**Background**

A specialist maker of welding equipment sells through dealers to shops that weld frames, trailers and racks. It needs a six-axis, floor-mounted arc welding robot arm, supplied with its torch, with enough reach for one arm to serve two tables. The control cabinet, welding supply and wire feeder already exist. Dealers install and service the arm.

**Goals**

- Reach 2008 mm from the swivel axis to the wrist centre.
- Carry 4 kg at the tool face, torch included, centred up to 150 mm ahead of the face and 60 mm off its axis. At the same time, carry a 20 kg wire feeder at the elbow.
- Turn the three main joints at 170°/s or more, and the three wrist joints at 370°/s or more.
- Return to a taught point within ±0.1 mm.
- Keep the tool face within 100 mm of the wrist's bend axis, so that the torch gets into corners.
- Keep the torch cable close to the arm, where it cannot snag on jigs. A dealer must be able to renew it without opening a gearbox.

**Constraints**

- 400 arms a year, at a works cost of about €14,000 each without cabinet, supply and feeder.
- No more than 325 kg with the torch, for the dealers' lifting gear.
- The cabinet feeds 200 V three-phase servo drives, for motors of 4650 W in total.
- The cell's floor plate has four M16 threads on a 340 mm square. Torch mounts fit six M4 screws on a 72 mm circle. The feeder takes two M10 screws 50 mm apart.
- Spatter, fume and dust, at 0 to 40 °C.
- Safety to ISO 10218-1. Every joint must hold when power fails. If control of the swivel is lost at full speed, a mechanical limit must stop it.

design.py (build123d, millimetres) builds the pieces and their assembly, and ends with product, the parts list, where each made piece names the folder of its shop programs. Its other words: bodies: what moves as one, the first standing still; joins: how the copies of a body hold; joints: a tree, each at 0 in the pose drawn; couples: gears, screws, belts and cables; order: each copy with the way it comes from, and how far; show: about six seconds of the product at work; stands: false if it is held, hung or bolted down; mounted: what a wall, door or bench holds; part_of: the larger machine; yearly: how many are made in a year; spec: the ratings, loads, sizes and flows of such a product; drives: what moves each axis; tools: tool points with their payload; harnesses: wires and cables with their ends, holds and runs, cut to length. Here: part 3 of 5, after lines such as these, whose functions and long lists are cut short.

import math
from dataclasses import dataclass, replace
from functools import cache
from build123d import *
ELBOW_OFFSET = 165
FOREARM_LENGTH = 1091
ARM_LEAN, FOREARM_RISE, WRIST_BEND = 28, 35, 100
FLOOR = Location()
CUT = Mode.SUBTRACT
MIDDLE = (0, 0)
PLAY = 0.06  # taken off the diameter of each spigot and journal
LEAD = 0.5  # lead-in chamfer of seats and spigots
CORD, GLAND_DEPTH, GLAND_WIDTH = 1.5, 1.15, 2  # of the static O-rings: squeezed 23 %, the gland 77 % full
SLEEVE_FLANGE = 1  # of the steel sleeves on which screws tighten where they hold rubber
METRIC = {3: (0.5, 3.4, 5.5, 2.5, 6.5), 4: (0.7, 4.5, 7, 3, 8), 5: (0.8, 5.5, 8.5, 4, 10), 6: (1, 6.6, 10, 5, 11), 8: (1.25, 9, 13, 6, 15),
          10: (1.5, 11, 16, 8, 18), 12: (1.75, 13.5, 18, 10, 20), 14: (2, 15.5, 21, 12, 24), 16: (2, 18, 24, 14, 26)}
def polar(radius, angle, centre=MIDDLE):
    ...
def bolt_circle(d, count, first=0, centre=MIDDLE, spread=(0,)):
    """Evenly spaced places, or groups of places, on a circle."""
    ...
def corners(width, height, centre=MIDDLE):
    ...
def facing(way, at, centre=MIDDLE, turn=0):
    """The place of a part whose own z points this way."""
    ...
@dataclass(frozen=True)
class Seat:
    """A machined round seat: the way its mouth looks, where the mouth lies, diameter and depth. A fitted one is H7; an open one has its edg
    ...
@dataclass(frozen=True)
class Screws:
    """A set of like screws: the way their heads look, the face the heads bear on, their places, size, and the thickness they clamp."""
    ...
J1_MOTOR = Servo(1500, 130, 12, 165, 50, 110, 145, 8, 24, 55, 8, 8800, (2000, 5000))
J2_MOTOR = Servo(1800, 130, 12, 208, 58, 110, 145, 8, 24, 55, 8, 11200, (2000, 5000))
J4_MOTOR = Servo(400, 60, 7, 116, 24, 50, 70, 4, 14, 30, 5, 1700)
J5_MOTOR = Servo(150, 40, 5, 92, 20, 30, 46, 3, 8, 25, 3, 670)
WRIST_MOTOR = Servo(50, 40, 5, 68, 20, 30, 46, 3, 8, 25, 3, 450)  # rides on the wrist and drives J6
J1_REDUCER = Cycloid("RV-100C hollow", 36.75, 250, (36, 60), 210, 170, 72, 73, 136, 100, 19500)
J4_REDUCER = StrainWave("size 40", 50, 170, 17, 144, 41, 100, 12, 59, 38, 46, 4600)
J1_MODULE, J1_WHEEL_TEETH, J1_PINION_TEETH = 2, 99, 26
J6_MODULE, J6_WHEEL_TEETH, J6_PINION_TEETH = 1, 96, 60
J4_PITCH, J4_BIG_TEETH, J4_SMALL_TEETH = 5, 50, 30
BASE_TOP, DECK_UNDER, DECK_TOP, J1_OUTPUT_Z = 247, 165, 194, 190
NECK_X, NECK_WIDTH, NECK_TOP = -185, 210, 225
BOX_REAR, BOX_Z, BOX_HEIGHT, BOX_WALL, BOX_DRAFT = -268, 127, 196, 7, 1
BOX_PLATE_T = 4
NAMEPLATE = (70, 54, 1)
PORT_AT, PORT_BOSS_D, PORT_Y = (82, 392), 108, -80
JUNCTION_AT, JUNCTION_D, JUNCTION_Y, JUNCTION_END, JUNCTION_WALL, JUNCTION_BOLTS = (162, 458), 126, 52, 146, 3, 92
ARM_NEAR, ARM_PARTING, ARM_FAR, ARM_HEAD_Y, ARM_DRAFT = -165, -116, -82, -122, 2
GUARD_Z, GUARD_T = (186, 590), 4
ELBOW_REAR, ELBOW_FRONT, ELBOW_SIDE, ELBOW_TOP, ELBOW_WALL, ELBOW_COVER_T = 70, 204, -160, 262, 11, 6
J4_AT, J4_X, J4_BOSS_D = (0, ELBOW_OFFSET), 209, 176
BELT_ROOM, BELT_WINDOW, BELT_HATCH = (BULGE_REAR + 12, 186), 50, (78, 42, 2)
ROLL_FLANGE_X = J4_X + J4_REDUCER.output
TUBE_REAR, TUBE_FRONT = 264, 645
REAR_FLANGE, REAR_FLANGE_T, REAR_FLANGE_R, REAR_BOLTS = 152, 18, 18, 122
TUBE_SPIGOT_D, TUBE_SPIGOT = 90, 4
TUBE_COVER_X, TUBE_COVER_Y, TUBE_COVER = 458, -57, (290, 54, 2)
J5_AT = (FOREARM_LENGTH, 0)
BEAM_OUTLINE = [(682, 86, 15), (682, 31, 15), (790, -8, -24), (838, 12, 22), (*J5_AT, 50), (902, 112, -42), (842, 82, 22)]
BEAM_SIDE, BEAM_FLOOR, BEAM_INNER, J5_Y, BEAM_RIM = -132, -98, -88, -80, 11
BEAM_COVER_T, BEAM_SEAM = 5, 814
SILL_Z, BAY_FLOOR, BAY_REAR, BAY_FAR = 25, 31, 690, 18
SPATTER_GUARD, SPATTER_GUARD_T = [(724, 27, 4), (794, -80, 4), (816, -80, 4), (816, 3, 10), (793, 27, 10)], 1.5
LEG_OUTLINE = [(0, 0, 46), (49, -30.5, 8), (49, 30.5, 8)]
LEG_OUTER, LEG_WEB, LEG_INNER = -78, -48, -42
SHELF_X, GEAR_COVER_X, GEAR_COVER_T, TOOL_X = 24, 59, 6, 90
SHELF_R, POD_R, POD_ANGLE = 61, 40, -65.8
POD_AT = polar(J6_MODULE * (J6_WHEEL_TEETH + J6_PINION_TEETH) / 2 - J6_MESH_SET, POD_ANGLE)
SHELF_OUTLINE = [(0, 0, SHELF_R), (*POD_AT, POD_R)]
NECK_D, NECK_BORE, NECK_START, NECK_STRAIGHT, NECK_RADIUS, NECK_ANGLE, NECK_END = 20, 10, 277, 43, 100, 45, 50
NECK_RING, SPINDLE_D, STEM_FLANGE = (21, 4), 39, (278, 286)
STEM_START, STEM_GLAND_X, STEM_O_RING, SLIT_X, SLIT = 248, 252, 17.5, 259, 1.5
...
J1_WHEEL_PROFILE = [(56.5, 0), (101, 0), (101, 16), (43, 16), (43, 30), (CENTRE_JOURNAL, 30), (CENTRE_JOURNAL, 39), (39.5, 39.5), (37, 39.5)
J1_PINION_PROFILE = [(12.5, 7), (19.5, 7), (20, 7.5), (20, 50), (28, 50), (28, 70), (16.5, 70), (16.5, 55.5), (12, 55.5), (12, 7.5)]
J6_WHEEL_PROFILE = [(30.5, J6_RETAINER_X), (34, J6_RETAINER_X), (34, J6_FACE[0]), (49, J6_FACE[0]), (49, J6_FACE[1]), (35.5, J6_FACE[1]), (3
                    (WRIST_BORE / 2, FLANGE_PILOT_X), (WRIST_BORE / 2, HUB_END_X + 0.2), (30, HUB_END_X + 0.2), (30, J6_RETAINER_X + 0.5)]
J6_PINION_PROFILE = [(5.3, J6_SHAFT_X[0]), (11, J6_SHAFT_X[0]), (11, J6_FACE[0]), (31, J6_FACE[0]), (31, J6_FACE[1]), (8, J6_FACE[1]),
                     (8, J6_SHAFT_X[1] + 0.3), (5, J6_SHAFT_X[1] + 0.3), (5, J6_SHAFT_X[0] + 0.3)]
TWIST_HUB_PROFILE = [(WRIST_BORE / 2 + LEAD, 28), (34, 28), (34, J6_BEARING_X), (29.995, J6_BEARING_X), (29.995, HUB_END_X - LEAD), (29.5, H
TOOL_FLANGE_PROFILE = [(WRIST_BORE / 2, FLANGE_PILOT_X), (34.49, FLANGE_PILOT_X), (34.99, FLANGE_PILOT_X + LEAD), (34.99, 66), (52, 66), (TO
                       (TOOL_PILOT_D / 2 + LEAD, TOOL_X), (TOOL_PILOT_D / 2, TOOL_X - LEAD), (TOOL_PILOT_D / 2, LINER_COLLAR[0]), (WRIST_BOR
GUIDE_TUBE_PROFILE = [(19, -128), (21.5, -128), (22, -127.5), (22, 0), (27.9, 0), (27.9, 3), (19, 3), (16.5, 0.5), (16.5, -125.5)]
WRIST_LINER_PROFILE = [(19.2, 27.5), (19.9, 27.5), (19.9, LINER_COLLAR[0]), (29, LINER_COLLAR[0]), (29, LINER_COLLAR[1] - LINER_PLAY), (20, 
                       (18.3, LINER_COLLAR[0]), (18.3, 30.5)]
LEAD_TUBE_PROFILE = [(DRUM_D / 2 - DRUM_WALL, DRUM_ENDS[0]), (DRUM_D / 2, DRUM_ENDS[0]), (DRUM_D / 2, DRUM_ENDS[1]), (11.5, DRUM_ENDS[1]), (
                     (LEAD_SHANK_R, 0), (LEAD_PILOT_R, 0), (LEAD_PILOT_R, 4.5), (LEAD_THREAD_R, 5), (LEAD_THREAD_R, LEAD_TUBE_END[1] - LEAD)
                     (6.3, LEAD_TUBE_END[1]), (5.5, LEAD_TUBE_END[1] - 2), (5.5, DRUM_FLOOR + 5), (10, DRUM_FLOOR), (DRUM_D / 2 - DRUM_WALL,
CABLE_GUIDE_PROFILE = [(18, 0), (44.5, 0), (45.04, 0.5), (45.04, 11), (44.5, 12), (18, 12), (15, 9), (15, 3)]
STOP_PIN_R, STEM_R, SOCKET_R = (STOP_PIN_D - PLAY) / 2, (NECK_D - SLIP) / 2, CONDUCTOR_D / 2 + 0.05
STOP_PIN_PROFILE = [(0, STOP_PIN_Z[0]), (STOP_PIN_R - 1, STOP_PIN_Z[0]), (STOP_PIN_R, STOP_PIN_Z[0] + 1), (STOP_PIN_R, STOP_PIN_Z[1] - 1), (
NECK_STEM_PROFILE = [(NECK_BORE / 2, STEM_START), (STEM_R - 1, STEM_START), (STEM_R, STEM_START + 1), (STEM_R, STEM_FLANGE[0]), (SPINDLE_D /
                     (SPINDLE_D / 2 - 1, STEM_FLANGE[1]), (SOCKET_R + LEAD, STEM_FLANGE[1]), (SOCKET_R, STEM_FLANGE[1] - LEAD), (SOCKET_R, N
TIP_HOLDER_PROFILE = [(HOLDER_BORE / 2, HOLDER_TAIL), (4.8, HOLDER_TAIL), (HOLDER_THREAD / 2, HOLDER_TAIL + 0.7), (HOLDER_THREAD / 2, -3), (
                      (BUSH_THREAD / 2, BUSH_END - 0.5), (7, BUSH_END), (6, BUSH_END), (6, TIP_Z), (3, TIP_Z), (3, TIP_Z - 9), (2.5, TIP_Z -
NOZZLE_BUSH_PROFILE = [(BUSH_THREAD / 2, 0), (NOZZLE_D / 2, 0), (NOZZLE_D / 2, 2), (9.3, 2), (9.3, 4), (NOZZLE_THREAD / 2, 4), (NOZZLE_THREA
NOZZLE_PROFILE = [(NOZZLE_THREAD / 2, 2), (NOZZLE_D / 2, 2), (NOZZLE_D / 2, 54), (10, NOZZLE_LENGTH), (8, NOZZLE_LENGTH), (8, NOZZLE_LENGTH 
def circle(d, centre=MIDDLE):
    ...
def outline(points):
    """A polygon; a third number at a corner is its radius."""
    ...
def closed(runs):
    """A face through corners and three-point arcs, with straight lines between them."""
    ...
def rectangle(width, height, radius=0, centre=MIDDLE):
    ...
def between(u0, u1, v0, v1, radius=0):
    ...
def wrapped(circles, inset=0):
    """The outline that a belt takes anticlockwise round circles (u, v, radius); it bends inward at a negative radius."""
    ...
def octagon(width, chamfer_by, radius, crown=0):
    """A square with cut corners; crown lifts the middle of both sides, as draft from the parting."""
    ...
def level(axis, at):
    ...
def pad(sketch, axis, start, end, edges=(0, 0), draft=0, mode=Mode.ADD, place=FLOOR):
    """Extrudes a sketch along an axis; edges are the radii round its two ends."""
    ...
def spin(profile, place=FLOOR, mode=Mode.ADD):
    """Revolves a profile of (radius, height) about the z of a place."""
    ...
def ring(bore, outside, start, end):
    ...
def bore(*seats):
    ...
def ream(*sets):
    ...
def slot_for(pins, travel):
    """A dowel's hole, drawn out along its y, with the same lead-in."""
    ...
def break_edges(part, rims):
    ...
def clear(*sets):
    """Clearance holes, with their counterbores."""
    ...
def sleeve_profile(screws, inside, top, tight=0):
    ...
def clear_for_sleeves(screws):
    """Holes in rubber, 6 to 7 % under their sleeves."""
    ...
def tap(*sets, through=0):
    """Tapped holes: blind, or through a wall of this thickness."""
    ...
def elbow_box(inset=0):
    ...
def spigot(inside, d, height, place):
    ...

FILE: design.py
def involute_gear(module, teeth, turn=0):
    """A 20 degree spur gear with a tooth on +x; each flank is the arc through three points of its involute."""
    pitch, angle = module * teeth / 2, math.radians(20)
    base, tip, root = pitch * math.cos(angle), pitch + module, pitch - 1.25 * module

    def half(r):
        roll = math.acos(min(base / r, 1))
        return math.degrees((math.pi / 2 - BACKLASH) / teeth + math.tan(angle) - angle - math.tan(roll) + roll)

    flank = (max(base, root), pitch, tip + 0.2)
    runs = []
    for k in range(teeth):
        middle = turn + k * 360 / teeth
        rising, falling = ([Vector(*polar(r, middle + side * half(r))) for r in flank] for side in (-1, 1))
        feet = [[Vector(*polar(root, middle + side * half(root)))] for side in (-1, 1)] if base > root else []
        runs += [*feet[:1], rising, falling[::-1], *feet[1:]]
    return closed(runs)


def cut_teeth(module, teeth, start, end):
    gaps = Face(Wire.make_circle(module * (teeth / 2 + 3)), [involute_gear(module, teeth).outer_wire()])
    pad(gaps, "Z", start, end, mode=CUT)


def hub_keyway(shaft, key):
    """Width of a hub's keyway (JS9), and how far it reaches from the axis."""
    return key, shaft / 2 + 0.375 * key + 0.3


def keyway(shaft, key, start, end, mode=CUT):
    """DIN 6885 parallel key on +x, or its groove in a hub."""
    width, top = hub_keyway(shaft, key) if mode == CUT else (key, shaft / 2 + 0.375 * key)
    pad(between(0, top, -width / 2, width / 2), "Z", start, end, mode=mode)


def make_cable_sleeve():
    with BuildPart() as sleeve:
        spin(SLEEVE_PROFILE)
        spin(ring(SLEEVE_GLAND[0], 80, SLEEVE_GLAND[1], SLEEVE_GLAND[1] + GLAND_WIDTH), mode=CUT)
        clear(SLEEVE_SCREWS.within(Pos(0, 0, DECK_UNDER)))
    return sleeve.part


def make_centre_gear():
    with BuildPart() as gear:
        spin(J1_WHEEL_PROFILE)
        cut_teeth(J1_MODULE, J1_WHEEL_TEETH, *J1_WHEEL_FACE)
        clear(J1_WHEEL_SCREWS.within(J1_WHEEL_PLACE))
    return gear.part


def make_j1_pinion():
    with BuildPart() as pinion:
        spin(J1_PINION_PROFILE)
        cut_teeth(J1_MODULE, J1_PINION_TEETH, *J1_PINION_FACE)
        keyway(J1_MOTOR.shaft, J1_MOTOR.key, 0, J1_PINION_FACE[1])
    return pinion.part


def make_ring_gear():
    with BuildPart() as gear:
        spin(J6_WHEEL_PROFILE)
        cut_teeth(J6_MODULE, J6_WHEEL_TEETH, *J6_FACE)
        clear(FLANGE_SCREWS.within(ON_J6))
    return gear.part


def make_j6_pinion():
    with BuildPart() as pinion:
        spin(J6_PINION_PROFILE)
        cut_teeth(J6_MODULE, J6_PINION_TEETH, *J6_FACE)
        keyway(GEARHEAD_SHAFT_D, GEARHEAD_KEY, J6_SHAFT_X[0], J6_FACE[1])
    return pinion.part


def make_twist_hub():
    with BuildPart() as hub:
        spin(TWIST_HUB_PROFILE)
        tap(FLANGE_SCREWS.within(ON_J6))
    return hub.part


def make_tool_flange():
    with BuildPart() as flange:
        spin(TOOL_FLANGE_PROFILE)
        clear(FLANGE_SCREWS.within(ON_J6))
        tap(TORCH_PLATE_SCREWS.within(ON_J6))
        bore(TOOL_DOWEL)
        ream(FLANGE_J6_ZERO.within(ON_J6))
    return flange.part


def make_guide_tube():
    with BuildPart() as tube:
        spin(GUIDE_TUBE_PROFILE)
    return tube.part


def make_lead_tube():
    """Turns with the wrist, and carries the J6 lead from the coil on its drum through the reducer's fast hollow shaft."""
    with BuildPart() as tube:
        spin(LEAD_TUBE_PROFILE)
        pad(between(0, DRUM_D, -DRUM_WINDOW / 2, DRUM_WINDOW / 2), "Z", DRUM_ENDS[0], DRUM_FLOOR, mode=CUT, place=Rot(0, 0, DRUM_WINDOW_ANGLE))
        pad(circle(TIE_HOLE_D), "Z", 0, -2 * DRUM_WALL, mode=CUT, place=TIE_HOLE)
    return tube.part


def make_wrist_liner():
    with BuildPart() as liner:
        spin(WRIST_LINER_PROFILE)
    return liner.part


def make_cable_guide():
    with BuildPart() as guide:
        spin(CABLE_GUIDE_PROFILE)
        pad(circle(WRIST_BUNDLE, GUIDE_HOLE_AT), "Z", 0, 12, mode=CUT)
        pad(between(-GUIDE_SLOT / 2, GUIDE_SLOT / 2, GUIDE_HOLE_AT[1], TUBE_SPIGOT_D), "Z", 0, 12, mode=CUT)  # the finished harness snaps in from the rim
    return guide.part


def make_stop_pin():
    """Takes up the 670 J of the stretched arm at full speed by bending about 36 degrees, and is then renewed; it gives at 36 kN, a quarter of what shears the base's lug."""
    with BuildPart() as pin:
        spin(STOP_PIN_PROFILE)
    return pin.part


def make_neck_stem():
    with BuildPart() as stem:
        spin(NECK_STEM_PROFILE)
        spin(ring(NECK_D - 2 * GLAND_DEPTH, SPINDLE_D, STEM_GLAND_X, STEM_GLAND_X + GLAND_WIDTH), mode=CUT)
        ream(NECK_DOWEL.within(ON_J6))
    return stem.part


def make_tip_holder():
    with BuildPart() as holder:
        spin(TIP_HOLDER_PROFILE)
        for axis in "XY":
            pad(circle(GAS_HOLE_D, (0, GAS_HOLE_Z)), axis, -10, 10, mode=CUT)
        for side in (1, -1):
            pad(rectangle(20, 4, 0, (0, side * (HOLDER_FLATS[0] / 2 + 2))), "Z", TIP_Z, TIP_Z - HOLDER_FLATS[1], mode=CUT)
    return holder.part


def make_nozzle():
    with BuildPart() as nozzle:
        spin(NOZZLE_PROFILE)
    return nozzle.part


def neck_tube(inside, outside, start, end):
    with BuildPart() as tube:
        with BuildLine(Plane.XZ):
            straight = Line((start, 0), (NECK_START + NECK_STRAIGHT, 0))
            bend = JernArc(straight @ 1, straight % 1, NECK_RADIUS, -NECK_ANGLE)
            Line(bend @ 1, bend @ 1 + (bend % 1) * end)
        with BuildSketch(level("X", start)):
            Circle(outside / 2)
            Circle(inside / 2, mode=CUT)
        sweep()
    return tube.part


def make_swan_neck():
    """The conductor, which carries the welding current and the gas."""
    with BuildPart() as neck:
        add(neck_tube(NECK_BORE, CONDUCTOR_D, NECK_START, NECK_END))
        pad(circle(HOLDER_THREAD), "Z", 0, -NECK_THREAD, mode=CUT, place=NECK_TIP)  # M11 x 1 for the tip holder
    return neck.part


def make_neck_jacket():
    """The dead outer tube, centred on a ceramic ring at each end, with air and the sleeving between it and the conductor."""
    return neck_tube(JACKET_BORE, NECK_D, JACKET_START, JACKET_END)


# ---------------------------------------------------------------- milled pieces
def make_roll_flange():
    with BuildPart() as flange:
        pad(rectangle(REAR_FLANGE, REAR_FLANGE, REAR_FLANGE_R), "X", ROLL_FLANGE_X - 3, TUBE_REAR)
        spigot(0, TUBE_SEATS[0].d, ROLL_SCREWS.at - TUBE_REAR, facing("+X", TUBE_REAR))
        bore(*ROLL_FLANGE_SEATS)
        clear(ROLL_SCREWS)
        ream(TUBE_DOWEL, FLANGE_J4_ZERO)
        tap(TUBE_SCREWS, through=TUBE_REAR - ROLL_FLANGE_X + 3)
    return flange.part


def make_torch_plate():
    with BuildPart() as plate:
        pad(wrapped(TORCH_PLATE_OUTLINE), "Z", TOOL_X, TOOL_X + TORCH_PLATE_T)
        spigot(0, TOOL_PILOT_D, TOOL_X - LINER_COLLAR[1], facing("-Z", TOOL_X))
        bore(*TORCH_PLATE_SEATS)
        clear(TORCH_PLATE_SCREWS.within(ON_J6))
        tap(TORCH_ARM_SCREWS.within(ON_J6))
        ream(ARM_DOWEL_HOLE)
        slot_for(ARM_DOWEL_SLOT, DOWEL_SLOT_TRAVEL)
    return plate.part


def make_torch_insulator():
    with BuildPart() as insulator:
        pad(between(*INSULATOR, -INSULATOR_WIDTH / 2, INSULATOR_WIDTH / 2, 5), "Z", SENSOR_PAD_Z, INSULATOR_BACK)
        pad(between(INSULATOR_STEP[0], 220, -30, 30), "Z", SENSOR_PAD_Z, INSULATOR_STEP[1], mode=CUT)
        pad(between(120, 220, -TORCH_ARM_WIDTH / 2 - 0.3, TORCH_ARM_WIDTH / 2 + 0.3), "Z", TORCH_ARM_Z, INSULATOR_BACK, mode=CUT)
        clear(SENSOR_SCREWS)
        ream(INSULATOR_DOWELS.mating)
        tap(INSULATOR_SCREWS, through=INSULATOR_STEP[1] - TORCH_ARM_Z)
    return insulator.part


# ---------------------------------------------------------------- pieces cut from sheet
def socket_cutout(span, centre=MIDDLE, gap=0):
    return rectangle(span[0] - 21 - 2 * gap, span[1] + 3 - 2 * gap, 2, centre)

def make_connector_plate():
    with BuildPart() as plate:
        pad(rectangle(NECK_WIDTH - 3, BOX_HEIGHT - 3, 8.5, (0, BOX_Z)), "X", BOX_REAR, BOX_REAR - BOX_PLATE_T)
        for opening in (*map(socket_cutout, SOCKET_SPANS, SOCKETS), circle(24, USER_SOCKET_AT)):  # housings 16B and 10B, and an M23 socket
            pad(opening, "X", BOX_REAR, BOX_REAR - BOX_PLATE_T, mode=CUT)
        clear(PLATE_SCREWS)
        tap(SOCKET_SCREWS, SPACER_STUDS, through=BOX_PLATE_T)
    return plate.part


def make_rating_plate():
    with BuildPart() as plate:
        pad(rectangle(*NAMEPLATE[:2], 2), "Z", 0, NAMEPLATE[2])
    return plate.part


def make_blanking_plate():
    with BuildPart() as plate:
        pad(rectangle(60, 40, 6, BLANK_AT), "Z", 0, BLANK_SCREWS.grip)
        clear(BLANK_SCREWS.within(BOX_TOP))
    return plate.part


def make_cable_guard():
    with BuildPart() as guard:
        pad(outline([(-101, GUARD_Z[0], 6), (39, GUARD_Z[0], 6), (35, 250, 200), (35, GUARD_Z[1], 6), (-87, GUARD_Z[1], 6), (-93, 500, 300)]), "Y", ARM_NEAR, ARM_NEAR - GUARD_T)
        break_edges(guard.part, [GUARD_RIM])
        clear(GUARD_SCREWS)
        tap(*GUARD_CLAMP_SCREWS, through=GUARD_T)
    return guard.part


def make_elbow_cover():
    with BuildPart() as cover:
        pad(elbow_box(), "Y", ELBOW_SIDE, ELBOW_SIDE - ELBOW_COVER_T)
        clear(ELBOW_COVER_SCREWS)
        tap(ELBOW_CLAMP_SCREWS, through=ELBOW_COVER_T)
    return cover.part


def make_belt_hatch():
    with BuildPart() as hatch:
        pad(rectangle(*BELT_HATCH[:2], 6), "Z", 0, BELT_HATCH[2])
        clear(BELT_HATCH_SCREWS.within(BELT_HATCH_PLACE))
    return hatch.part


def make_tube_cover():
    with BuildPart() as cover:
        pad(rectangle(*TUBE_COVER[:2], 4, (TUBE_COVER_X, 0)), "Y", TUBE_COVER_Y, TUBE_COVER_SCREWS.at)
        break_edges(cover.part, [TUBE_COVER_RIM])
        clear(TUBE_COVER_SCREWS)
    return cover.part


def make_spatter_guard():
    with BuildPart() as guard:
        pad(outline(SPATTER_GUARD), "Z", SILL_Z, SPATTER_SCREWS.at)
        clear(SPATTER_SCREWS)
    return guard.part


def beam_cover(start, end, screws):
    with BuildPart() as cover:
        pad(wrapped(BEAM_OUTLINE), "Y", BEAM_SIDE, BEAM_SIDE - BEAM_COVER_T)
        pad(between(start, end, -60, 120), "Y", BEAM_SIDE, BEAM_SIDE - BEAM_COVER_T, mode=Mode.INTERSECT)
        clear(screws)
    return cover.part


def make_bay_cover():
    return beam_cover(TUBE_FRONT, BEAM_SEAM - 0.5, BAY_COVER_SCREWS)


def make_belt_cover():
    with BuildPart() as cover:
        add(beam_cover(BEAM_SEAM + 0.5, FOREARM_LENGTH + 60, BELT_COVER_SCREWS))
        break_edges(cover.part, [BELT_COVER_RIM])
    return cover.part


def make_lead_tray():
    """Keeps the J6 lead's coil off the J5 belt and its pulley."""
    with BuildPart() as tray:
        pad(wrapped(BEAM_OUTLINE, BEAM_RIM + TRAY_GAP) - circle(DRUM_D + TRAY_GAP, J5_AT), "Y", TRAY_Y, TRAY_Y - TRAY_T)
        split(bisect_by=level("X", TRAY_REAR))
        clear(TRAY_SCREW, TRAY_CLAMP_SCREWS)
    return tray.part


def motor_plate(sketch, motor, motor_bolts, slotted, slide, slot_angle):
    """A plate whose slots let the motor slide in to take its belt, and out to tension it"""
    width = METRIC[slotted.d][1]
    with BuildPart() as plate:
        pad(sketch, "Z", 0, slotted.grip)
        with BuildSketch():
            Circle(motor.pilot / 2 + 0.15)
            with Locations(*[(head.position.X, head.position.Y) for head in slotted.within(slotted.on).heads()]):
                SlotOverall(width + 2 * slide, width, rotation=slot_angle)
        extrude(amount=slotted.grip, mode=CUT)
        tap(motor_bolts.within(motor_bolts.on), through=slotted.grip)
    return plate.part


def make_j4_motor_plate():
    return motor_plate(rectangle(*J4_PLATE), J4_MOTOR, J4_MOTOR_SCREWS, J4_PLATE_SCREWS, J4_SLIDE, 90)


def make_j5_motor_plate():
    return motor_plate(rectangle(*J5_PLATE), J5_MOTOR, J5_MOTOR_SCREWS, J5_PLATE_SCREWS, J5_SLIDE, 0)


def make_bearing_retainer():
    with BuildPart() as retainer:
        spin(ring(82, 105.4, J6_RETAINER_X, RETAINER_SCREWS.at))
        clear(RETAINER_SCREWS.within(ON_J6))
    return retainer.part


def make_gear_cover():
    with BuildPart() as cover:
        pad(wrapped(SHELF_OUTLINE) - circle(GEAR_COVER_BORE), "X", GEAR_COVER_X, GEAR_COVER_X + GEAR_COVER_T)
        bore(GEAR_COVER_SEAT)
        ream(COVER_DOWELS.mating)
        clear(GEAR_COVER_SCREWS)
    return cover.part


def make_torch_arm():
    side = [(TOOL_X + 0.5, TORCH_ARM_ROOT / 2, 4), (TOOL_X + 16, TORCH_ARM_ROOT / 2, 8), (INSULATOR[0] - 4, TORCH_ARM_WIDTH / 2, 8), (INSULATOR[1] - 2, TORCH_ARM_WIDTH / 2, 4)]
    with BuildPart() as arm:
        pad(outline([*side, *[(x, -y, r) for x, y, r in reversed(side)]]), "Z", TORCH_ARM_Z, TORCH_ARM_Z - TORCH_ARM_T)
        clear(TORCH_ARM_SCREWS, INSULATOR_SCREWS)
        ream(ARM_DOWELS, INSULATOR_DOWELS)
    return arm.part


def angle_section(corner, along, across, thickness):
    """A sheet bent square, with an inside radius of its thickness: the outer corner, and how far the legs run from it."""
    (u, v), du, dv = corner, math.copysign(thickness, along), math.copysign(thickness, across)
    return outline([(u + along, v), (u, v, 2 * thickness), (u, v + across), (u + du, v + across), (u + du, v + dv, thickness), (u + along, v + dv)])


def make_feeder_bracket():
    with BuildPart() as bracket:
        pad(angle_section((ELBOW_REAR, BRACKET_Y), -300, BRACKET_FOOT - BRACKET_Y, BRACKET_T), "Z", 90, 200)
        pad(outline(BRACKET_OUTLINE), "Y", 0, BRACKET_FOOT, mode=Mode.INTERSECT)
        clear(BRACKET_SCREWS, BLOCK_SCREWS)
    return bracket.part


def make_link_bracket():
    with BuildPart() as link:
        pad(angle_section((LEG_INNER + LEG_COVER_FLANGE, LINK_Z), *LINK_LEGS, LINK_T), "X", LINK_X - LINK_WIDTH / 2, LINK_X + LINK_WIDTH / 2)
        clear(LINK_SCREW, LINK_POD_SCREW)
    return link.part


def make_battery_board():
    with BuildPart() as board:
        pad(rectangle(*BOARD[:2]), "Z", 0, BOARD[2])
        with Locations(*corners(*BOARD_HOLES)):
            Hole(1.6)
        with Locations(HOLDER_AT), PolarLocations(0, 2), Locations(HOLDER_HOLE):
            Hole(1.32)
    return board.part


# ---------------------------------------------------------------- moulded pads, glands and covers
def make_stop_pad():
    with BuildPart() as stop:
        pad(rectangle(*STOP_PAD[:2], 3), "Z", 0, STOP_PAD[2], (0, 1.5), draft=2)
        clear_for_sleeves(PAD_SCREW)
    return stop.part


def port_half(keep):
    """The port is parted through both its holes, so that its halves close round the finished conduits."""
    with BuildPart() as port:
        spin([(0, 0), (45.5, 0), (45.5, 12, 3), (42, PORT_HEIGHT, 6), (0, PORT_HEIGHT)])
        for d, spot in ((THICK_CONDUIT, PORT_THICK), (THIN_CONDUIT, PORT_THIN)):
            pad(circle(d, spot), "Z", 0, PORT_HEIGHT, mode=CUT)
        clear_for_sleeves(PORT_SCREWS.within(facing("-Y", PORT_Y, PORT_AT)))
        split(bisect_by=Plane.ZX, keep=keep)
    return port.part


def make_conduit_port():
    return port_half(Keep.BOTTOM)


def make_conduit_port_cap():
    return port_half(Keep.TOP)


def boot_room():
    half = THICK_CONDUIT / 2 + 1
    top = BOOT_HEIGHT / 2 + half
    with BuildPart() as room:
        pad(outline([(-26, -20, 14), (19, -20, 14), (19, top, 30), (-26, top, 14)]), "X", -half, half, (13, 13))
    return room.part


def make_conduit_boot():
    r = BOOT_HEIGHT / 2
    with BuildPart() as boot:
        pad(outline([(-BOOT_HEIGHT, -10), (24, -10), (24, BOOT_HEIGHT, 40), (-BOOT_HEIGHT, BOOT_HEIGHT)]), "X", -r, r)
        fillet(boot.edges().filter_by(Plane.YZ).filter_by(lambda edge: edge.center().Y > 1 - BOOT_HEIGHT and edge.center().Z > -9), r - 2)
        split(bisect_by=Plane.XY)
        pad(rectangle(58, 87, 5, (0, -14)), "Z", 0, BOOT_SCREWS.grip - SLEEVE_FLANGE)
        pad(circle(THICK_CONDUIT, (0, r)), "Y", -BOOT_HEIGHT, BOOT_THROAT, mode=CUT)
        add(boot_room(), mode=CUT)
        clear_for_sleeves(BOOT_SCREWS.within(BOOT_PLACE))
    return boot.part


def junction_dome(inset=0):
    """The junction cover's outside, or its room, with a well for each screw."""
    r, depth = JUNCTION_D / 2 - inset, JUNCTION_END - JUNCTION_Y - inset
    floor = 0 if inset else JUNCTION_WALL
    with BuildPart() as dome:
        spin([(0, 0), (r, 0), (r - depth * math.tan(math.radians(1.5)), depth, 24 - inset), (0, depth)])
        for angle in range(45, 360, 90):
            spin([(0, floor), (5 + inset, floor), (6.5 + inset, depth + 1), (0, depth + 1)], Rot(0, 0, angle) * Pos(JUNCTION_BOLTS / 2, 0), CUT)
        wells = dome.faces().filter_by(GeomType.CONE).sort_by(SortBy.AREA)[:4]
        fillet(wells.edges().filter_by_position(Axis.Z, 0.75 * depth, depth + 1), 1.5 * JUNCTION_WALL - inset)  # the wall turns into each well at an even thickness
    return dome.part


def make_junction_cover():
    with BuildPart() as cover:
        add(junction_dome())
        add(junction_dome(JUNCTION_WALL), mode=CUT)
        Hole(JUNCTION_HOLE / 2)  # passes an M23 plug beside three leads
        clear(JUNCTION_SCREWS.within(facing("+Y", JUNCTION_Y, JUNCTION_AT)))
    return cover.part


def arch(more=0, foot=0):
    """The outline of a lead grommet: round above, and flat where it stands on the wrist body."""
    r, floor = PIPE_GROMMET_R + more, -PIPE_GROMMET_R - foot
    return closed([[Vector(floor, -r - 0.2)], [Vector(*polar(r, angle)) for angle in (-88, 0, 88)], [Vector(floor, r + 0.2)]])


def make_lead_grommet():
    """Drawn free: it is squeezed by a sixth between pipe, cover and wrist body, and bulges along its pocket."""
    half = 0.75 * PIPE_GROMMET_T / 2
    with BuildPart() as grommet:
        pad(arch(PIPE_SQUEEZE, PIPE_SQUEEZE), "Z", -half, half)
        Hole(PIPE_D / 2 - PIPE_SQUEEZE)
    return grommet.part


def vault(more, start, end):
    """An arch with drafted ends."""
    with BuildPart() as block:
        pad(arch(more), "Z", start, end)
        pad(between(-PIPE_RADIUS, PIPE_RADIUS, start, end), "X", -PIPE_GROMMET_R, 2 * PIPE_GROMMET_R, draft=SHUT_OFF, mode=Mode.INTERSECT)
    return block.part


def gland_hood(place, reach=0):
    half = PIPE_GROMMET_T / 2 + COVER_WALL
    add(place * vault(COVER_WALL, -half, half + reach))


def gland_pocket(place, reach=0):
    """The grommet's pocket in its hood, and the pipe's way through the lips before and behind it."""
    half = PIPE_GROMMET_T / 2
    for sizes in ((0, -half, half), (-1.5, -half - COVER_WALL - 1 - reach, half + COVER_WALL + 1 + reach)):
        add(place * vault(*sizes), mode=CUT)


def leg_dome(inset=0):
    front, rear, half = SHELF_X - 0.5 - inset, inset - 33, 32 - inset
    with BuildPart() as dome:
        pad(outline([(front, -half, 12 - inset), (front, half, 12 - inset), (rear, half, 30 - inset), (rear, -half, 30 - inset)]), "Y", LEG_INNER, LEG_INNER + LEG_COVER_HEIGHT - inset, (0, 7 - inset), draft=2)
    return dome.part


def leg_humps():
    with BuildPart() as hood:
        gland_hood(LEG_GLAND, LEG_HOOD)
    return [leg_dome(), hood.part]


def on_leg_flange(hump):
    with BuildPart() as rooted:
        pad(circle(2 * SHELF_R), "Y", LEG_INNER, LEG_INNER + LEG_COVER_FLANGE)
        add(hump)
        flange = rooted.faces().filter_by(Axis.Y).sort_by(Axis.Y)[1]
        fillet(flange.inner_wires()[0].edges(), COVER_WALL / 2)
    return rooted.part


def make_leg_cover():
    with BuildPart() as cover:
        # Dome and hood run into the flange with a radius of half the wall; the flange is then trimmed to the leg
        add([on_leg_flange(hump) for hump in leg_humps()])
        pad(wrapped(LEG_OUTLINE, 1.5), "Y", LEG_INNER, LEG_INNER + LEG_COVER_HEIGHT + 1, draft=1, mode=Mode.INTERSECT)
        split(bisect_by=level("X", SHELF_X - 1), keep=Keep.BOTTOM)
        add(leg_humps())
        add(leg_dome(COVER_WALL), mode=CUT)
        gland_pocket(LEG_GLAND, LEG_HOOD)
        clear(LEG_COVER_SCREWS, LINK_SCREW)
    return cover.part


def pod_shell(inset=0):
    (y, z), half = POD_AT, POD_HALF - inset
    with BuildPart() as shell:
        pad(between(y - half, y + half, z - POD_REAR + inset, z + half, 8 - inset), "X", SHELF_X, POD_TOP + inset, (0, 4 - inset), draft=0.75)
    return shell.part


def pod_lug():
    pad(between(-7, POD_AT[0], LINK_Z - POD_LUG_T, LINK_Z, 1), "X", SHELF_X, LINK_X - LINK_WIDTH / 2, draft=0.6)


def make_pod_cover():
    y, z = POD_AT
    with BuildPart() as cover:
        add(pod_shell())
        pad(rectangle(70, 10, 4.9, (y, z - 9)), "X", SHELF_X, POD_SCREWS.at)
        with BuildPart():  # rib up the side that faces J6
            add(Pos(0, 0, POD_RIB[1]) * pod_shell())
            pad(rectangle(POD_RIB[0], POD_HALF, 0, (y, z + POD_HALF)), "X", SHELF_X, POD_TOP, draft=1.5, mode=Mode.INTERSECT)
        pod_lug()
        gland_hood(POD_GLAND)
        add(pod_shell(COVER_WALL), mode=CUT)
        gland_pocket(POD_GLAND)
        for spot in corners(*POD_PITS, (y, z + (POD_HALF - POD_REAR) / 2)):
            pad(circle(3.5, spot), "X", POD_TOP, POD_TOP + 0.8, draft=5, mode=CUT)
        clear(POD_SCREWS, LINK_POD_SCREW)
    return cover.part


def make_sensor_cover():
    """Insulates the shock sensor's live body between its boot and its hood; it is open below, where the body stands on the torch insulator."""
    with BuildPart() as cover:
        spin([(22.1, 135.5), (31, 135.5), (31, 181.5), (29, 181.5), (29, 138), (22.1, 138)], ON_J6)
        pad(between(138, 183, -14.3, 14.3), "Z", -10, -40, mode=CUT)
        pad(between(134, 139, -32, 32), "Z", SENSOR_PAD_Z, -40, mode=CUT)
    return cover.part


def make_neck_cover():
    """Insulates the live clamp and flange of the neck, and grips the dead jacket; the clamp's screw and its key pass through a hole."""
    front = JACKET_START + 0.5
    with BuildPart() as cover:
        spin([(23, 258), (26, 258), (26, front + 2.5, 3), (13, front + 2.5), (13, front + 11.5), (NECK_D / 2 - 0.04, front + 11.5), (NECK_D / 2 - 0.04, front), (23, front)], ON_J6)
        pad(circle(METRIC[NECK_SCREW.d][4], NECK_SCREW.spots[0]), "Y", NECK_SCREW.at, -30, mode=CUT)
    return cover.part


# ---------------------------------------------------------------- bought drives, part by part
def motor_layout(m):
    """Heights inside a servo: front bearing, winding, rear bearing and brake, each from and to."""
    bearing = round(m.square / 9)
    brake = round(m.length * 0.2)
    rear = -m.length + 3 + brake
    return (-1 - bearing, -1), (rear + bearing + 4, -bearing - 5), (rear + 1, rear + 1 + bearing), (-m.length + 3, rear)


def motor_sockets(m):
    """Mouth and way out of the power and the encoder socket."""
    if m.square > 100:
        return [((m.square / 2 + 15, 55, -m.length + 26), (0, 1, 0)), ((-m.square / 2 - 10, 20, -m.length - 14), (0, 1, 0))]
    return [((m.square / 2, side * m.square / 5, -m.length - m.cap / 2), (1, 0, 0)) for side in (1, -1)]


def collar_height(m):
    return round(m.square / 19)


@cache
def make_motor_housing(m):
    front, winding, rear, brake = motor_layout(m)
    journal, seat, room, pilot = m.shaft / 2 + 3.2, m.square * 0.23, m.square * 0.4, collar_height(m) - 0.5
    with BuildPart() as housing:
        pad(octagon(m.square, m.square * 0.07, m.square * 0.02), "Z", 0, -m.length, (0, m.square * 0.015))
        for spot in bolt_circle(m.bolts + m.square * 0.3, 4, 45):
            pad(circle(METRIC[m.bolt][2] + 2 + m.square * 0.3, spot), "Z", -m.flange, -m.length, mode=CUT)
        spigot(0, m.pilot, pilot, FLOOR)
        pad(circle(m.square * 0.74), "Z", -m.length, -m.length - m.cap, (0, m.square * 0.06))
        if m.square > 100:
            (power, _), (encoder, _) = motor_sockets(m)
            pad(between(m.square / 2 - 2, power[0] + 13, -44, 40, 5), "Z", -m.length + 2, -m.length + 150 * m.length / J2_MOTOR.length, (3, 3))
            pad(circle(24, power[::2]), "Y", 30, power[1])
            pad(between(encoder[0] - 11, -30, -30, encoder[1], 4), "Z", -m.length - 2, -m.length - 26)
        else:
            pad(between(0, m.square / 2, -m.square * 0.32, m.square * 0.32, 2), "Z", -m.length - 2, -m.length - m.cap + 2)
        spin([(0, pilot), (journal, pilot), (journal, front[1]), (seat, front[1]), (seat, front[0]), (room, front[0]), (room, rear[1]), (seat, rear[1]), (seat, brake[1]),
              (room, brake[1]), (room, brake[0]), (journal, brake[0]), (journal, -m.length), (m.square * 0.3, -m.length), (m.square * 0.3, -m.length - m.cap + 4), (0, -m.length - m.cap + 4)], mode=CUT)
        clear(motor_screws("", FLOOR, m, FLOOR, 0))
    return housing.part


def shaft_screw(m):
    return Screws("", FLOOR, "+Z", m.shaft_length, (MIDDLE,), m.bolt, 12.5, 0)


@cache
def make_motor_rotor(m):
    _, (low, high), _, _ = motor_layout(m)
    r, journal, magnets = m.shaft / 2 - 0.005, m.shaft / 2 + 3, m.square * 0.24
    with BuildPart() as rotor:
        spin([(0, m.shaft_length), (r - LEAD, m.shaft_length), (r, m.shaft_length - LEAD), (r, collar_height(m)), (journal, collar_height(m)), (journal, high + 3.9), (journal + 1, high + 3.9), (journal + 1, high),
              (magnets, high), (magnets, low), (journal + 1, low), (journal + 1, low - 2.9), (journal, low - 2.9), (journal, -m.length - m.cap / 2), (0, -m.length - m.cap / 2)])
        keyway(m.shaft, m.key, collar_height(m) + 5, m.shaft_length - 3, Mode.ADD)
        if m.square >= 80:
            tap(shaft_screw(m))
    return rotor.part


@cache
def make_ring(inside, outside, start, end):
    with BuildPart() as plain:
        spin(ring(inside, outside, start, end))
    return plain.part


def make_motor_stator(m):
    return make_ring(m.square * 0.48 + 1, m.square * 0.8, *motor_layout(m)[1])


def make_motor_bearing(m):
    return make_ring(m.shaft + 6 + PLAY, m.square * 0.46, 0, round(m.square / 9))


def make_motor_brake(m):
    return make_ring(m.shaft + 6.4, m.square * 0.8, *motor_layout(m)[3])


def make_motor_encoder(m):
    return make_ring(m.shaft + 6.4, m.square * 0.56, -m.length - m.cap * 0.6, -m.length)


def motor_bearings(m, place):
    return [place * Pos(0, 0, seat[0]) * make_motor_bearing(m) for seat in motor_layout(m)[::2]]


def cycloid_layout(c):
    """Where the output flange ends and the hold flange begins, and where the planets lie."""
    return round(c.length * 0.36), round(c.length * 0.8), (c.length + 1, c.length + 11) if c.bore > 70 else (3, 13)


def make_reducer_case(c, screws):
    low, high, _ = cycloid_layout(c)
    r, flange, groove = (c.body_d - PLAY) / 2, c.flange_d / 2, c.flange[1] + 2.6
    with BuildPart() as case:
        spin([(c.body_d / 2 - 6, 6), (r, 6), (r, c.flange[0]), (flange, c.flange[0], 1), (flange, c.flange[1]), (r, c.flange[1]), (r, groove), (r - 1.6, groove), (r - 1.6, groove + 2.8), (r, groove + 2.8),
              (r, c.length - 5), (r - 1, c.length - 4), (c.body_d / 2 - 6, c.length - 4), (c.body_d / 2 - 6, high), (c.body_d / 2 - 10, high), (c.body_d / 2 - 10, low), (c.body_d / 2 - 6, low)])
        clear(screws)
    return case.part


def crank_places(c):
    return [Pos(*spot) for spot in bolt_circle(c.cranks_d, 3, 60)]


def make_reducer_carrier(c, *screws):
    low, high, planets = cycloid_layout(c)
    r = (c.carrier_d - PLAY) / 2
    with BuildPart() as carrier:
        spin([(c.bore / 2, 0), (r - LEAD, 0), (r, LEAD), (r, low - 9.05), (r - 1, low - 9.05), (r - 1, low), (c.bore / 2, low)])
        for spot in bolt_circle(c.cranks_d, 3):
            pad(circle(c.carrier_d * 0.14, spot), "Z", low, high)
        spin([(c.bore / 2, high), (r - 1, high), (r - 1, high + 9.05), (r, high + 9.05), (r, c.length), (c.bore / 2, c.length)])
        for place in crank_places(c):
            pad(circle(c.carrier_d * 0.1), "Z", 3, c.length, mode=CUT, place=place)
            if planets[0] < low:
                pad(circle(c.cranks_d - c.sun_d + 1), "Z", 0, planets[1] + 1, mode=CUT, place=place)
        if planets[0] > low:
            pad(circle(82 + PLAY), "Z", c.length - 10, c.length, mode=CUT)
            pad(circle(8, J1_GREASE_HOLE.centre), "Z", 0, low, mode=CUT)
        tap(*screws)
    return carrier.part


@cache
def make_reducer_crank(c):
    """A crankshaft with its two eccentrics and its planet gear"""
    low, high, planets = cycloid_layout(c)
    middle = (low + high) / 2
    with BuildPart() as crank:
        pad(circle(c.carrier_d * 0.1), "Z", 3, max(c.length, planets[1]))
        pad(circle(c.cranks_d - c.sun_d - 0.6), "Z", *planets)
        for throw, start, end in ((ECCENTRIC, low + 0.5, middle), (-ECCENTRIC, middle, high - 0.5)):
            pad(circle(c.carrier_d * 0.14, (throw, 0)), "Z", start, end)
    return crank.part


@cache
def make_reducer_disc(c):
    low, high, _ = cycloid_layout(c)
    span = (0.25, (high - low - 1) / 2 - 0.25)
    mean, step = c.body_d / 2 - 10.2 - 2 * ECCENTRIC, 180 / LOBES
    with BuildPart() as disc:
        pad(closed([[Vector(*polar(mean + ECCENTRIC * (-1) ** k * (share == 0.5), (k + share) * step)) for share in (0, 0.5, 1)] for k in range(2 * LOBES)]), "Z", *span)
        pad(circle(c.bore + 2), "Z", *span, mode=CUT)
        for first, more in ((0, 3 * ECCENTRIC), (60, 0)):
            for spot in bolt_circle(c.cranks_d, 3, first):
                pad(circle(c.carrier_d * 0.14 + more, spot), "Z", *span, mode=CUT)
    return disc.part


def reducer_discs(c, place):
    """The two cycloidal discs, which run half a turn apart."""
    low, high, _ = cycloid_layout(c)
    return [place * Pos(throw, 0, z) * make_reducer_disc(c) for throw, z in ((ECCENTRIC, low + 0.5), (-ECCENTRIC, (low + high) / 2))]


def main_bearings(c, place):
    low, high, _ = cycloid_layout(c)
    return [place * Pos(0, 0, z) * make_ring(c.carrier_d - 2, c.body_d - 12, 0, 9) for z in (low - 9, high)]


def make_reducer_seal(c):
    return make_lip_seal(c.carrier_d, c.body_d - 12, 7, facing("-Z", 13))


def make_case_o_ring(c):
    with BuildPart() as seal:
        with Locations((0, 0, c.flange[1] + 4)):
            Torus((c.body_d - PLAY) / 2 - 0.6, 1)
    return seal.part


def make_input_gear(c, m, screw, reach):
    """The reducer's input gear, bored and keyed for the motor shaft."""
    sleeve, stem = c.bore / 2 - 3, c.sun_d / 2 - 1
    with BuildPart() as gear:
        spin([(0, m.shaft_length), (m.shaft / 2 + 0.01, m.shaft_length), (m.shaft / 2 + 0.01, collar_height(m) + 1), (sleeve, collar_height(m) + 1), (sleeve, m.shaft_length + 4), (stem, m.shaft_length + 12),
              (stem, reach - 14), (c.sun_d / 2, reach - 12), (c.sun_d / 2, reach), (0, reach)])
        keyway(m.shaft, m.key, 0, m.shaft_length)
        clear(screw.within(screw.on))
    return gear.part


def make_j1_input_gear():
    c = J1_REDUCER
    with BuildPart() as gear:
        spin([(37, c.length - 9.9), (41, c.length - 9.9), (41, c.length + 1), (c.sun_d / 2, c.length + 1), (c.sun_d / 2, c.length + 12), (56 - PLAY / 2, c.length + 12), (56 - PLAY / 2, c.length + 23), (37, c.length + 23)])
        tap(J1_WHEEL_SCREWS.within(J1_REDUCER_PLACE), through=11)
    return gear.part


def roller_track(w, gap):
    r, f = w.output_d / 2 - 3 - gap, w.flange
    return [(r, 0.35 * f), (r + 0.2 * f, 0.55 * f), (r, 0.75 * f)]


def make_flexspline(w, screws):
    """The flexspline with the unit's rear plate and the outer ring of its crossed roller bearing."""
    cup, boss, track, seat = w.output_d * 0.31, (w.boss_d - PLAY) / 2, w.output_d / 2 - 3, w.shaft_d * 0.68
    with BuildPart() as spline:
        spin([(seat, -w.boss), (boss - LEAD, -w.boss), (boss, -w.boss + LEAD), (boss, 0), (w.flange_d / 2, 0), (w.flange_d / 2, w.flange), (track, w.flange), *roller_track(w, 0)[::-1], (track, 1),
              (cup + 0.6, 1), (cup + 0.6, 0.7 * w.output), (cup, 0.7 * w.output), (cup, 0), (seat, 0)])
        clear(screws)
    return spline.part


def make_circular_spline(w, screws):
    """The circular spline with the unit's output plate and the inner ring of its crossed roller bearing."""
    cup, r, track = w.output_d * 0.31 + 0.7, (w.output_d - PLAY) / 2, w.output_d / 2 - 3.05
    with BuildPart() as spline:
        spin([(cup, 2), (track, 2), *roller_track(w, 0.05), (track, w.flange + 0.5), (r, w.flange + 0.5), (r, w.output - LEAD), (r - LEAD, w.output), (w.bore / 2, w.output), (w.bore / 2, 0.72 * w.output), (cup, 0.72 * w.output)])
        tap(screws)
    return spline.part


def make_wave_generator(w, *screws):
    r, cam = w.shaft_d / 2 - 0.005, w.output_d * 0.31 - 0.05
    with BuildPart() as generator:
        spin([(w.bore / 2, -w.shaft), (r - LEAD, -w.shaft), (r, -w.shaft + LEAD), (r, 0.1), (r + 2, 0.1), (r + 2, 0.42 * w.output), (cam, 0.42 * w.output), (cam, 0.66 * w.output),
              (r, 0.66 * w.output), (r, 0.72 * w.output - 0.1), (w.bore / 2, 0.72 * w.output - 0.1)])
        tap(*screws)
    return generator.part


def make_input_bearing(w):
    return make_ring(w.shaft_d + PLAY, w.shaft_d * 1.36, -w.boss, 0)

def make_gearhead_case():
    with BuildPart() as case:
        pad(octagon(WRIST_MOTOR.square, 2.8, 0.8), "Z", -GEARHEAD_T, 0)
        spigot(0, GEARHEAD_NOSE_D, GEARHEAD_NOSE, FLOOR)
        spin([(0, -GEARHEAD_T), (15, -GEARHEAD_T), (15, -GEARHEAD_T + 3), (14, -GEARHEAD_T + 3), (14, 14), (15, 14), (15, 18), (8, 18), (8, GEARHEAD_NOSE), (0, GEARHEAD_NOSE)], mode=CUT)
        clear(GEARHEAD_SCREWS.within(GEARHEAD_PLACE))
    return case.part


def make_gearhead_output():
    (shoulder, end), r = [x - SHELF_X for x in J6_SHAFT_X], GEARHEAD_SHAFT_D / 2 - 0.005
    with BuildPart() as output:
        spin([(0, 14.05), (13.3, 14.05), (13.3, -4), (13.95, -4), (13.95, 14.05), (14.95, 14.05), (14.95, 17.95), (7.95, 17.95), (7.95, shoulder), (r, shoulder), (r, end), (0, end)])
        keyway(GEARHEAD_SHAFT_D, GEARHEAD_KEY, shoulder, end, Mode.ADD)
        tap(J6_PINION_SCREW.within(GEARHEAD_PLACE))
    return output.part


def make_gearhead_input():
    with BuildPart() as generator:
        spin(ring(WRIST_MOTOR.shaft, 26.5, -3, 5))
        keyway(WRIST_MOTOR.shaft, WRIST_MOTOR.key, -3, 5)
        pad(circle(4), "Z", 5, -SET_SCREW - 1, mode=CUT, place=J6_SET_SCREW_PLACE)
    return generator.part


def pulley_radius(pitch, teeth):
    """Outside radius of an HTD pulley."""
    return pitch * teeth / math.tau - {5: 0.57, 3: 0.38}[pitch]


def set_screw_place(width, shaft):
    return Pos(0, shaft / 2 + SET_SCREW, width / 2 + 5) * Rot(-90, 0, 0)


def toothed_rim(pitch, teeth, width, flanged):
    """An HTD pulley's teeth and flanges, about the middle of its belt."""
    r, half = pulley_radius(pitch, teeth), width / 2 + 1.5
    with BuildPart() as rim:
        with BuildSketch():
            Circle(r)
            with PolarLocations(r - 0.12 * pitch, teeth):
                Circle(0.31 * pitch, mode=CUT)
        extrude(amount=half, both=True)
        for side in (1, -1) if flanged else ():
            pad(circle(2 * r + 4), "Z", side * (half - 1), side * half)
    return rim.part


def make_j4_driven_pulley():
    """Centred on the end of the reducer's hollow shaft, and screwed to its face."""
    shaft_end = J4_X - J4_REDUCER.shaft - J4_BELT_X
    pilot = Seat("pilot", "+Z", shaft_end + 5, MIDDLE, J4_REDUCER.shaft_d + 0.01, 5)
    with BuildPart() as pulley:
        add(toothed_rim(J4_PITCH, J4_BIG_TEETH, J4_BELT_WIDTH, True))
        pad(circle(J4_REDUCER.shaft_d + 9), "Z", 0, pilot.at)
        Hole(J4_REDUCER.bore / 2)
        bore(pilot)
        clear(J4_PULLEY_SCREWS.within(J4_BIG_PLACE))
    return pulley.part


def make_pulley(pitch, teeth, width, shaft, key=0, flanged=True):
    """An HTD pulley with a set screw in its hub, which points toward +z."""
    half = width / 2 + 0.5
    with BuildPart() as pulley:
        add(toothed_rim(pitch, teeth, width, flanged))
        pad(circle(shaft + 2 * SET_SCREW + 1), "Z", half, width / 2 + 8.5)
        Hole(shaft / 2 + 0.005)
        pad(circle(4), "Z", 1, -SET_SCREW - 1, mode=CUT, place=set_screw_place(width, shaft))
        if key:
            keyway(shaft, key, -half - 1, width + 10)
    return pulley.part


def make_belt(pitch, axis, middle, width, *wheels):
    """A toothed belt by its back; the teeth lie in the pulleys' grooves"""
    circles = [(*centre, pulley_radius(pitch, teeth)) for centre, teeth in wheels]
    with BuildPart() as belt:
        pad(wrapped(circles, -0.35 * pitch), axis, middle - width / 2, middle + width / 2)
        pad(wrapped(circles), axis, middle - width / 2, middle + width / 2, mode=CUT)
    return belt.part


def make_bearing_ring(size, outer):
    inside, outside, width = size
    track = (inside + outside) / 4 + (0.03 if outer else -0.03)
    edge = (outside if outer else inside) / 2
    with BuildPart() as race:
        spin([(edge, 0), (track, 0), (track, width / 2 - 2.5), (track + 2.5, width / 2), (track, width / 2 + 2.5), (track, width), (edge, width)])
    return race.part


# ---------------------------------------------------------------- other bought parts
def hexagon(across_flats):
    return outline(bolt_circle(across_flats / math.cos(math.radians(30)), 6))


@cache
def make_screw(kind, d, length):
    _, _, head, key, _ = METRIC[d]
    top = [(0.95 * d, 0), (0.95 * d, 0.1 * d), (0.7 * d, 0.55 * d, 0.4 * d), (0, 0.55 * d)] if kind == BUTTON else [(head / 2, 0), (head / 2, 0.9 * d), (head / 2 - 0.1 * d, d), (0, d)]
    with BuildPart() as screw:
        spin([(0, -length), (d / 2 - 0.4, -length), (d / 2, -length + 0.4), (d / 2, 0), *top])
        pad(hexagon(key * (0.75 if kind == BUTTON else 1)), "Z", top[-1][1], 0.45 * top[-1][1], mode=CUT)
    return screw.part


def fitted(screws):
    return [screws.link * head * make_screw(screws.kind, screws.d, screws.length) for head in screws.heads()]


@cache
def make_dowel(d, length):
    with BuildPart() as dowel:
        spin([(0, 0), (0.4 * d, 0), (d / 2, 0.1 * d), (d / 2, length - 0.1 * d), (0.4 * d, length), (0, length)])
    return dowel.part


def dowels(pins):
    return [pins.link * mouth * Pos(0, 0, pins.proud - pins.length) * make_dowel(pins.d, pins.length) for mouth in pins.mouths()]


def make_sleeve(screws):
    with BuildPart() as sleeve:
        spin(sleeve_profile(screws, screws.d + 0.3, 0))
    return sleeve.part


def sleeves(*sets):
    sleeve = make_sleeve(sets[0])
    return [screws.link * head * sleeve for screws in sets for head in screws.heads()]


@cache
def make_o_ring(inside):
    with BuildPart() as seal:
        Torus((inside + CORD) / 2, CORD / 2)
    return seal.part


@cache
def make_set_screw(d, length):
    with BuildPart() as screw:
        spin([(0, 0), (d / 2, 0), (d / 2, -length + 0.7), (d / 2 - 0.7, -length), (0, -length)])
        pad(hexagon(d / 2), "Z", 0, -2, mode=CUT)
    return screw.part


def set_screws(*sets, sunk=0):
    return [s.link * head * Pos(0, 0, -sunk) * make_set_screw(s.d, s.length) for s in sets for head in s.heads()]


def make_nut(d, across_flats, height):
    with BuildPart() as nut:
        pad(hexagon(across_flats), "Z", 0, height)
        Hole(d / 2)
    return nut.part


@cache
def make_clamp(bundle):
    """A two-screw cable saddle; the cable runs along y."""
    # Saddle and base strip, which part to take the cable, are drawn as one
    screws = clamp_screws("", FLOOR, FLOOR, bundle, 0)
    width, band = (20, 2) if bundle > 10 else (8, 1)
    with BuildPart() as clamp:
        pad(rectangle(clamp_span(bundle) + 2.4 * screws.d, width, 2), "Z", 0, CLAMP_BASE)
        r, top = bundle / 2 + band, CLAMP_BASE + bundle + band
        pad(outline([(-r, 0), (r, 0), (r, top, r), (-r, top, r)]), "Y", -width / 2, width / 2)
        pad(circle(bundle, (0, CLAMP_BASE + bundle / 2)), "Y", -width, width, mode=CUT)
        clear(screws)
    return clamp.part


@cache
def make_lead_pipe():
    start, end = (leg + PIPE_END for leg in PIPE_LEGS)
    with BuildPart() as pipe:
        with BuildLine(Plane.YZ):
            FilletPolyline((0, start), MIDDLE, (end, 0), radius=PIPE_RADIUS)
        with BuildSketch(level("Z", start)):
            Circle(PIPE_D / 2)
            Circle(PIPE_D / 2 - PIPE_WALL, mode=CUT)
        sweep()
    return pipe.part


def make_grommet(inside, wall, hole):
    r = hole / 2
    with BuildPart() as grommet:
        spin([(inside / 2, 2.5, 1), (r + 3, 2.5, 1), (r + 3, 0), (r, 0), (r, -wall), (r + 1.5, -wall), (r, -wall - 2.5), (inside / 2, -wall - 2.5, 1)])
    return grommet.part


def make_swivel_grommet():
    """Its bead rests on the floor of the shoulder and carries the harness."""
    r = BASE_BUNDLE / 2
    with BuildPart() as grommet:
        spin([(r, 0), (28.4, 0), (28.4, 16), (29.5, 16), (28, 18.5), (r + 5, 18.5), (r, 13.5)])
    return grommet.part


def make_lip_seal(shaft, outside, width, place=FLOOR):
    """A radial shaft seal, open toward -z; its lip is drawn free, into the shaft."""
    r, rim = shaft / 2, outside / 2
    with BuildPart() as seal:
        spin([(r - (rim - r) / 8, 0.25 * width), (r + 1, 0.1 * width), (r + 1.5, 0.7 * width), (rim - 1.5, 0.7 * width), (rim - 1.5, 0), (rim, 0), (rim, width), (r + 0.5, width)], place)
    return seal.part


def make_bumper():
    with BuildPart() as bumper:
        pad(circle(BUMPER[0]), "Z", 0, BUMPER[1], (0, 1.5))
        pad(circle(BUMPER_CORE[0]), "Z", 0, BUMPER_CORE[1], mode=CUT)
        clear(BUMPER_SCREW.within(BUMPER_PLACE))
    return bumper.part


def make_bumper_core():
    with BuildPart() as core:
        pad(circle(BUMPER_CORE[0]), "Z", 0, BUMPER_CORE[1])
        clear(BUMPER_SCREW.within(BUMPER_PLACE))
    return core.part


@cache
def make_nipple():
    with BuildPart() as nipple:
        spin([(0, -8), (5, -8), (5, 0), (5, 14), (4, 17), (7, 20, 2), (7, 28, 3), (0, 28)])
        pad(hexagon(14), "Z", 0, 8)
    return nipple.part


@cache
def make_side_fitting():
    with BuildPart() as fitting:
        spin([(2, -16), (6, -16), (6, -8), (8, -8), (8, 0), (9, 0), (9, 14, 2), (2, 14)])
        pad(hexagon(21), "Z", 0, 6)
    return fitting.part


@cache
def make_spacer(height, stud):
    with BuildPart() as spacer:
        pad(hexagon(5.5), "Z", 0, height)
        pad(circle(3), "Z", 0, -stud)
        pad(circle(3), "Z", height, height - SPACER_THREAD, mode=CUT)
    return spacer.part


def make_heavy_socket(span):
    """A bulkhead housing with its crimp insert and two locking levers; span is that of its screws."""
    length = span[0]
    with BuildPart() as socket:
        pad(rectangle(length + 10, 43, 4), "Z", 0, 4)
        pad(rectangle(length - 11, 41, 5), "Z", 4, 28)
        pad(rectangle(length - 19, 34, 2), "Z", 28, 14, mode=CUT)
        pad(socket_cutout(span, gap=1), "Z", 0, -SOCKET_DEPTH)
        for side in (1, -1):
            pad(rectangle(14, 47, 3, (side * (length - 35) / 2, 0)), "Z", 8, 13)
        clear(Screws("", FLOOR, "+Z", 4, corners(*span), 4, 0, 4))
    return socket.part


def make_user_socket():
    with BuildPart() as socket:
        pad(rectangle(36, 36, 4), "Z", 0, 4)
        pad(circle(23), "Z", -SOCKET_DEPTH, 22)
        pad(circle(19), "Z", 22, 10, mode=CUT)
        clear(Screws("", FLOOR, "+Z", 4, corners(28, 28), 4, 0, 4))
    return socket.part


def make_feeder_plug():
    """The angled, rubber-capped plug in which the thin conduit ends."""
    with BuildPart() as plug:
        with BuildLine(Plane.XZ):
            stem = Line((0, -FEEDER_PLUG_TAIL), (0, 42))
            bend = JernArc(stem @ 1, stem % 1, 52, -72)
        with BuildSketch(Plane.XY.offset(-FEEDER_PLUG_TAIL)):
            Circle(FEEDER_PLUG_D / 2)
        sweep()
        spin([(0, -8), (15, -8, 3), (16.5, 34, 12), (0, 34)], Plane(bend @ 1, z_dir=bend % 1).location)
        pad(circle(THIN_CONDUIT), "Z", -FEEDER_PLUG_TAIL, 40, mode=CUT)
    return plug.part


def make_cable_block():
    """The torch cable's rear connector, with its power stud and its inlets under rubber caps; its far side takes the gas valve and the sensor lead."""
    with BuildPart() as block:
        pad(rectangle(40, 104, 8), "Y", BRACKET_Y, -BRACKET_Y, (0, 6))
        for z, d in ((40, 20), (12, 22), (-42, 16)):
            pad(circle(d, (-8, z)), "X", 0, -36, (0, 4))
        pad(circle(26), "X", 0, CABLE_BLOCK_NOSE, (0, 3), place=Rot(0, -FOREARM_RISE, 0) * Pos(0, 0, ELBOW_OFFSET - CABLE_BLOCK_PLACE.position.Z))
        tap(BLOCK_SCREWS.within(CABLE_BLOCK_PLACE), VALVE_SCREWS.within(CABLE_BLOCK_PLACE))
    return block.part


def make_gas_valve():
    """Flange, body, coil and nut of the solenoid valve, which is shut without current; its outlet is sealed on the cable block by its own O-ring."""
    r = VALVE_D / 2
    with BuildPart() as valve:
        pad(rectangle(*VALVE_FLANGE[:2], 4), "Z", 0, VALVE_FLANGE[2])
        spin([(0, 0), (r - 2, 0), (r - 2, 26), (r, 26, 1), (r, VALVE_HEIGHT, 2), (0, VALVE_HEIGHT)])
        pad(hexagon(12), "Z", VALVE_HEIGHT, VALVE_HEIGHT + 5)
        for d, height in ((12, VALVE_INLET), (8, VALVE_SOCKET)):
            pad(circle(d, (0, height)), "X", 0, VALVE_REACH, place=VALVE_PORTS)
        clear(VALVE_SCREWS.within(VALVE_PLACE))
    return valve.part


def make_sensor_body():
    with BuildPart() as body:
        spin([(3, 138), (29, 138, 3), (29, 182), (3, 182)], ON_J6)
        pad(between(140, 177, -14, 14, 2), "Z", -20, SENSOR_PAD_Z)
        tap(SENSOR_SCREWS)
    return body.part


def make_sensor_boot():
    with BuildPart() as boot:
        spin([(3, SENSOR_INLET_X), (19, SENSOR_INLET_X, 2), (19, 118), (22, 121, 2), (22, 138), (3, 138)], ON_J6)
    return boot.part


def make_sensor_hood():
    with BuildPart() as hood:
        spin([(18, 182), (33, 182, 3), (33, 208, 3), (30.5, 212, 2), (32.5, 217, 3), (32, 232, 10), (28, 256, 4), (18, 256)], ON_J6)
    return hood.part


def make_sensor_spindle():
    """Ends in a slit collar, which hands the welding current to the neck's stem; one screw, reached through a hole in the neck cover, frees the neck."""
    r = SPINDLE_D / 2
    with BuildPart() as spindle:
        spin([(3, 182), (18, 182), (18, 256), (r, 256), (r, STEM_FLANGE[0]), (3, STEM_FLANGE[0])], ON_J6)
        bore(Seat("neck seat", "+X", STEM_FLANGE[0], MIDDLE, NECK_D, STEM_FLANGE[0] - STEM_START + 0.5))
        pad(between(SLIT_X, STEM_FLANGE[0], -SLIT / 2, SLIT / 2), "Z", 0, r, mode=CUT)
        pad(between(SLIT_X, SLIT_X + SLIT, -r, r), "Z", 0, r, mode=CUT)
        clear(NECK_SCREW)
        tap(NECK_SCREW, through=r)
        slot_for(NECK_DOWEL.mating, DOWEL_SLOT_TRAVEL)
    return spindle.part


def make_neck_liner():
    """Leads the wire round the bend to the contact tip; the gas passes its square collar."""
    start = STEM_START + 2
    with BuildPart() as liner:
        add(neck_tube(2, 4, start, NECK_END + TIP_Z - 7))
        pad(rectangle(7, 7) - circle(3), "X", start, start + 6)
    return liner.part


def make_neck_ring():
    r, spigot_r = NECK_RING[0] / 2, JACKET_BORE / 2 - 0.1
    with BuildPart() as insulator:
        spin([(SOCKET_R, -NECK_RING[1]), (r, -NECK_RING[1]), (r, 0), (spigot_r, 0), (spigot_r, RING_SPIGOT - LEAD), (spigot_r - LEAD, RING_SPIGOT), (SOCKET_R, RING_SPIGOT)])
    return insulator.part


def make_nozzle_bush():
    # The brass sleeves that carry its two threads are drawn as one with the ceramic
    with BuildPart() as bush:
        spin(NOZZLE_BUSH_PROFILE)
    return bush.part
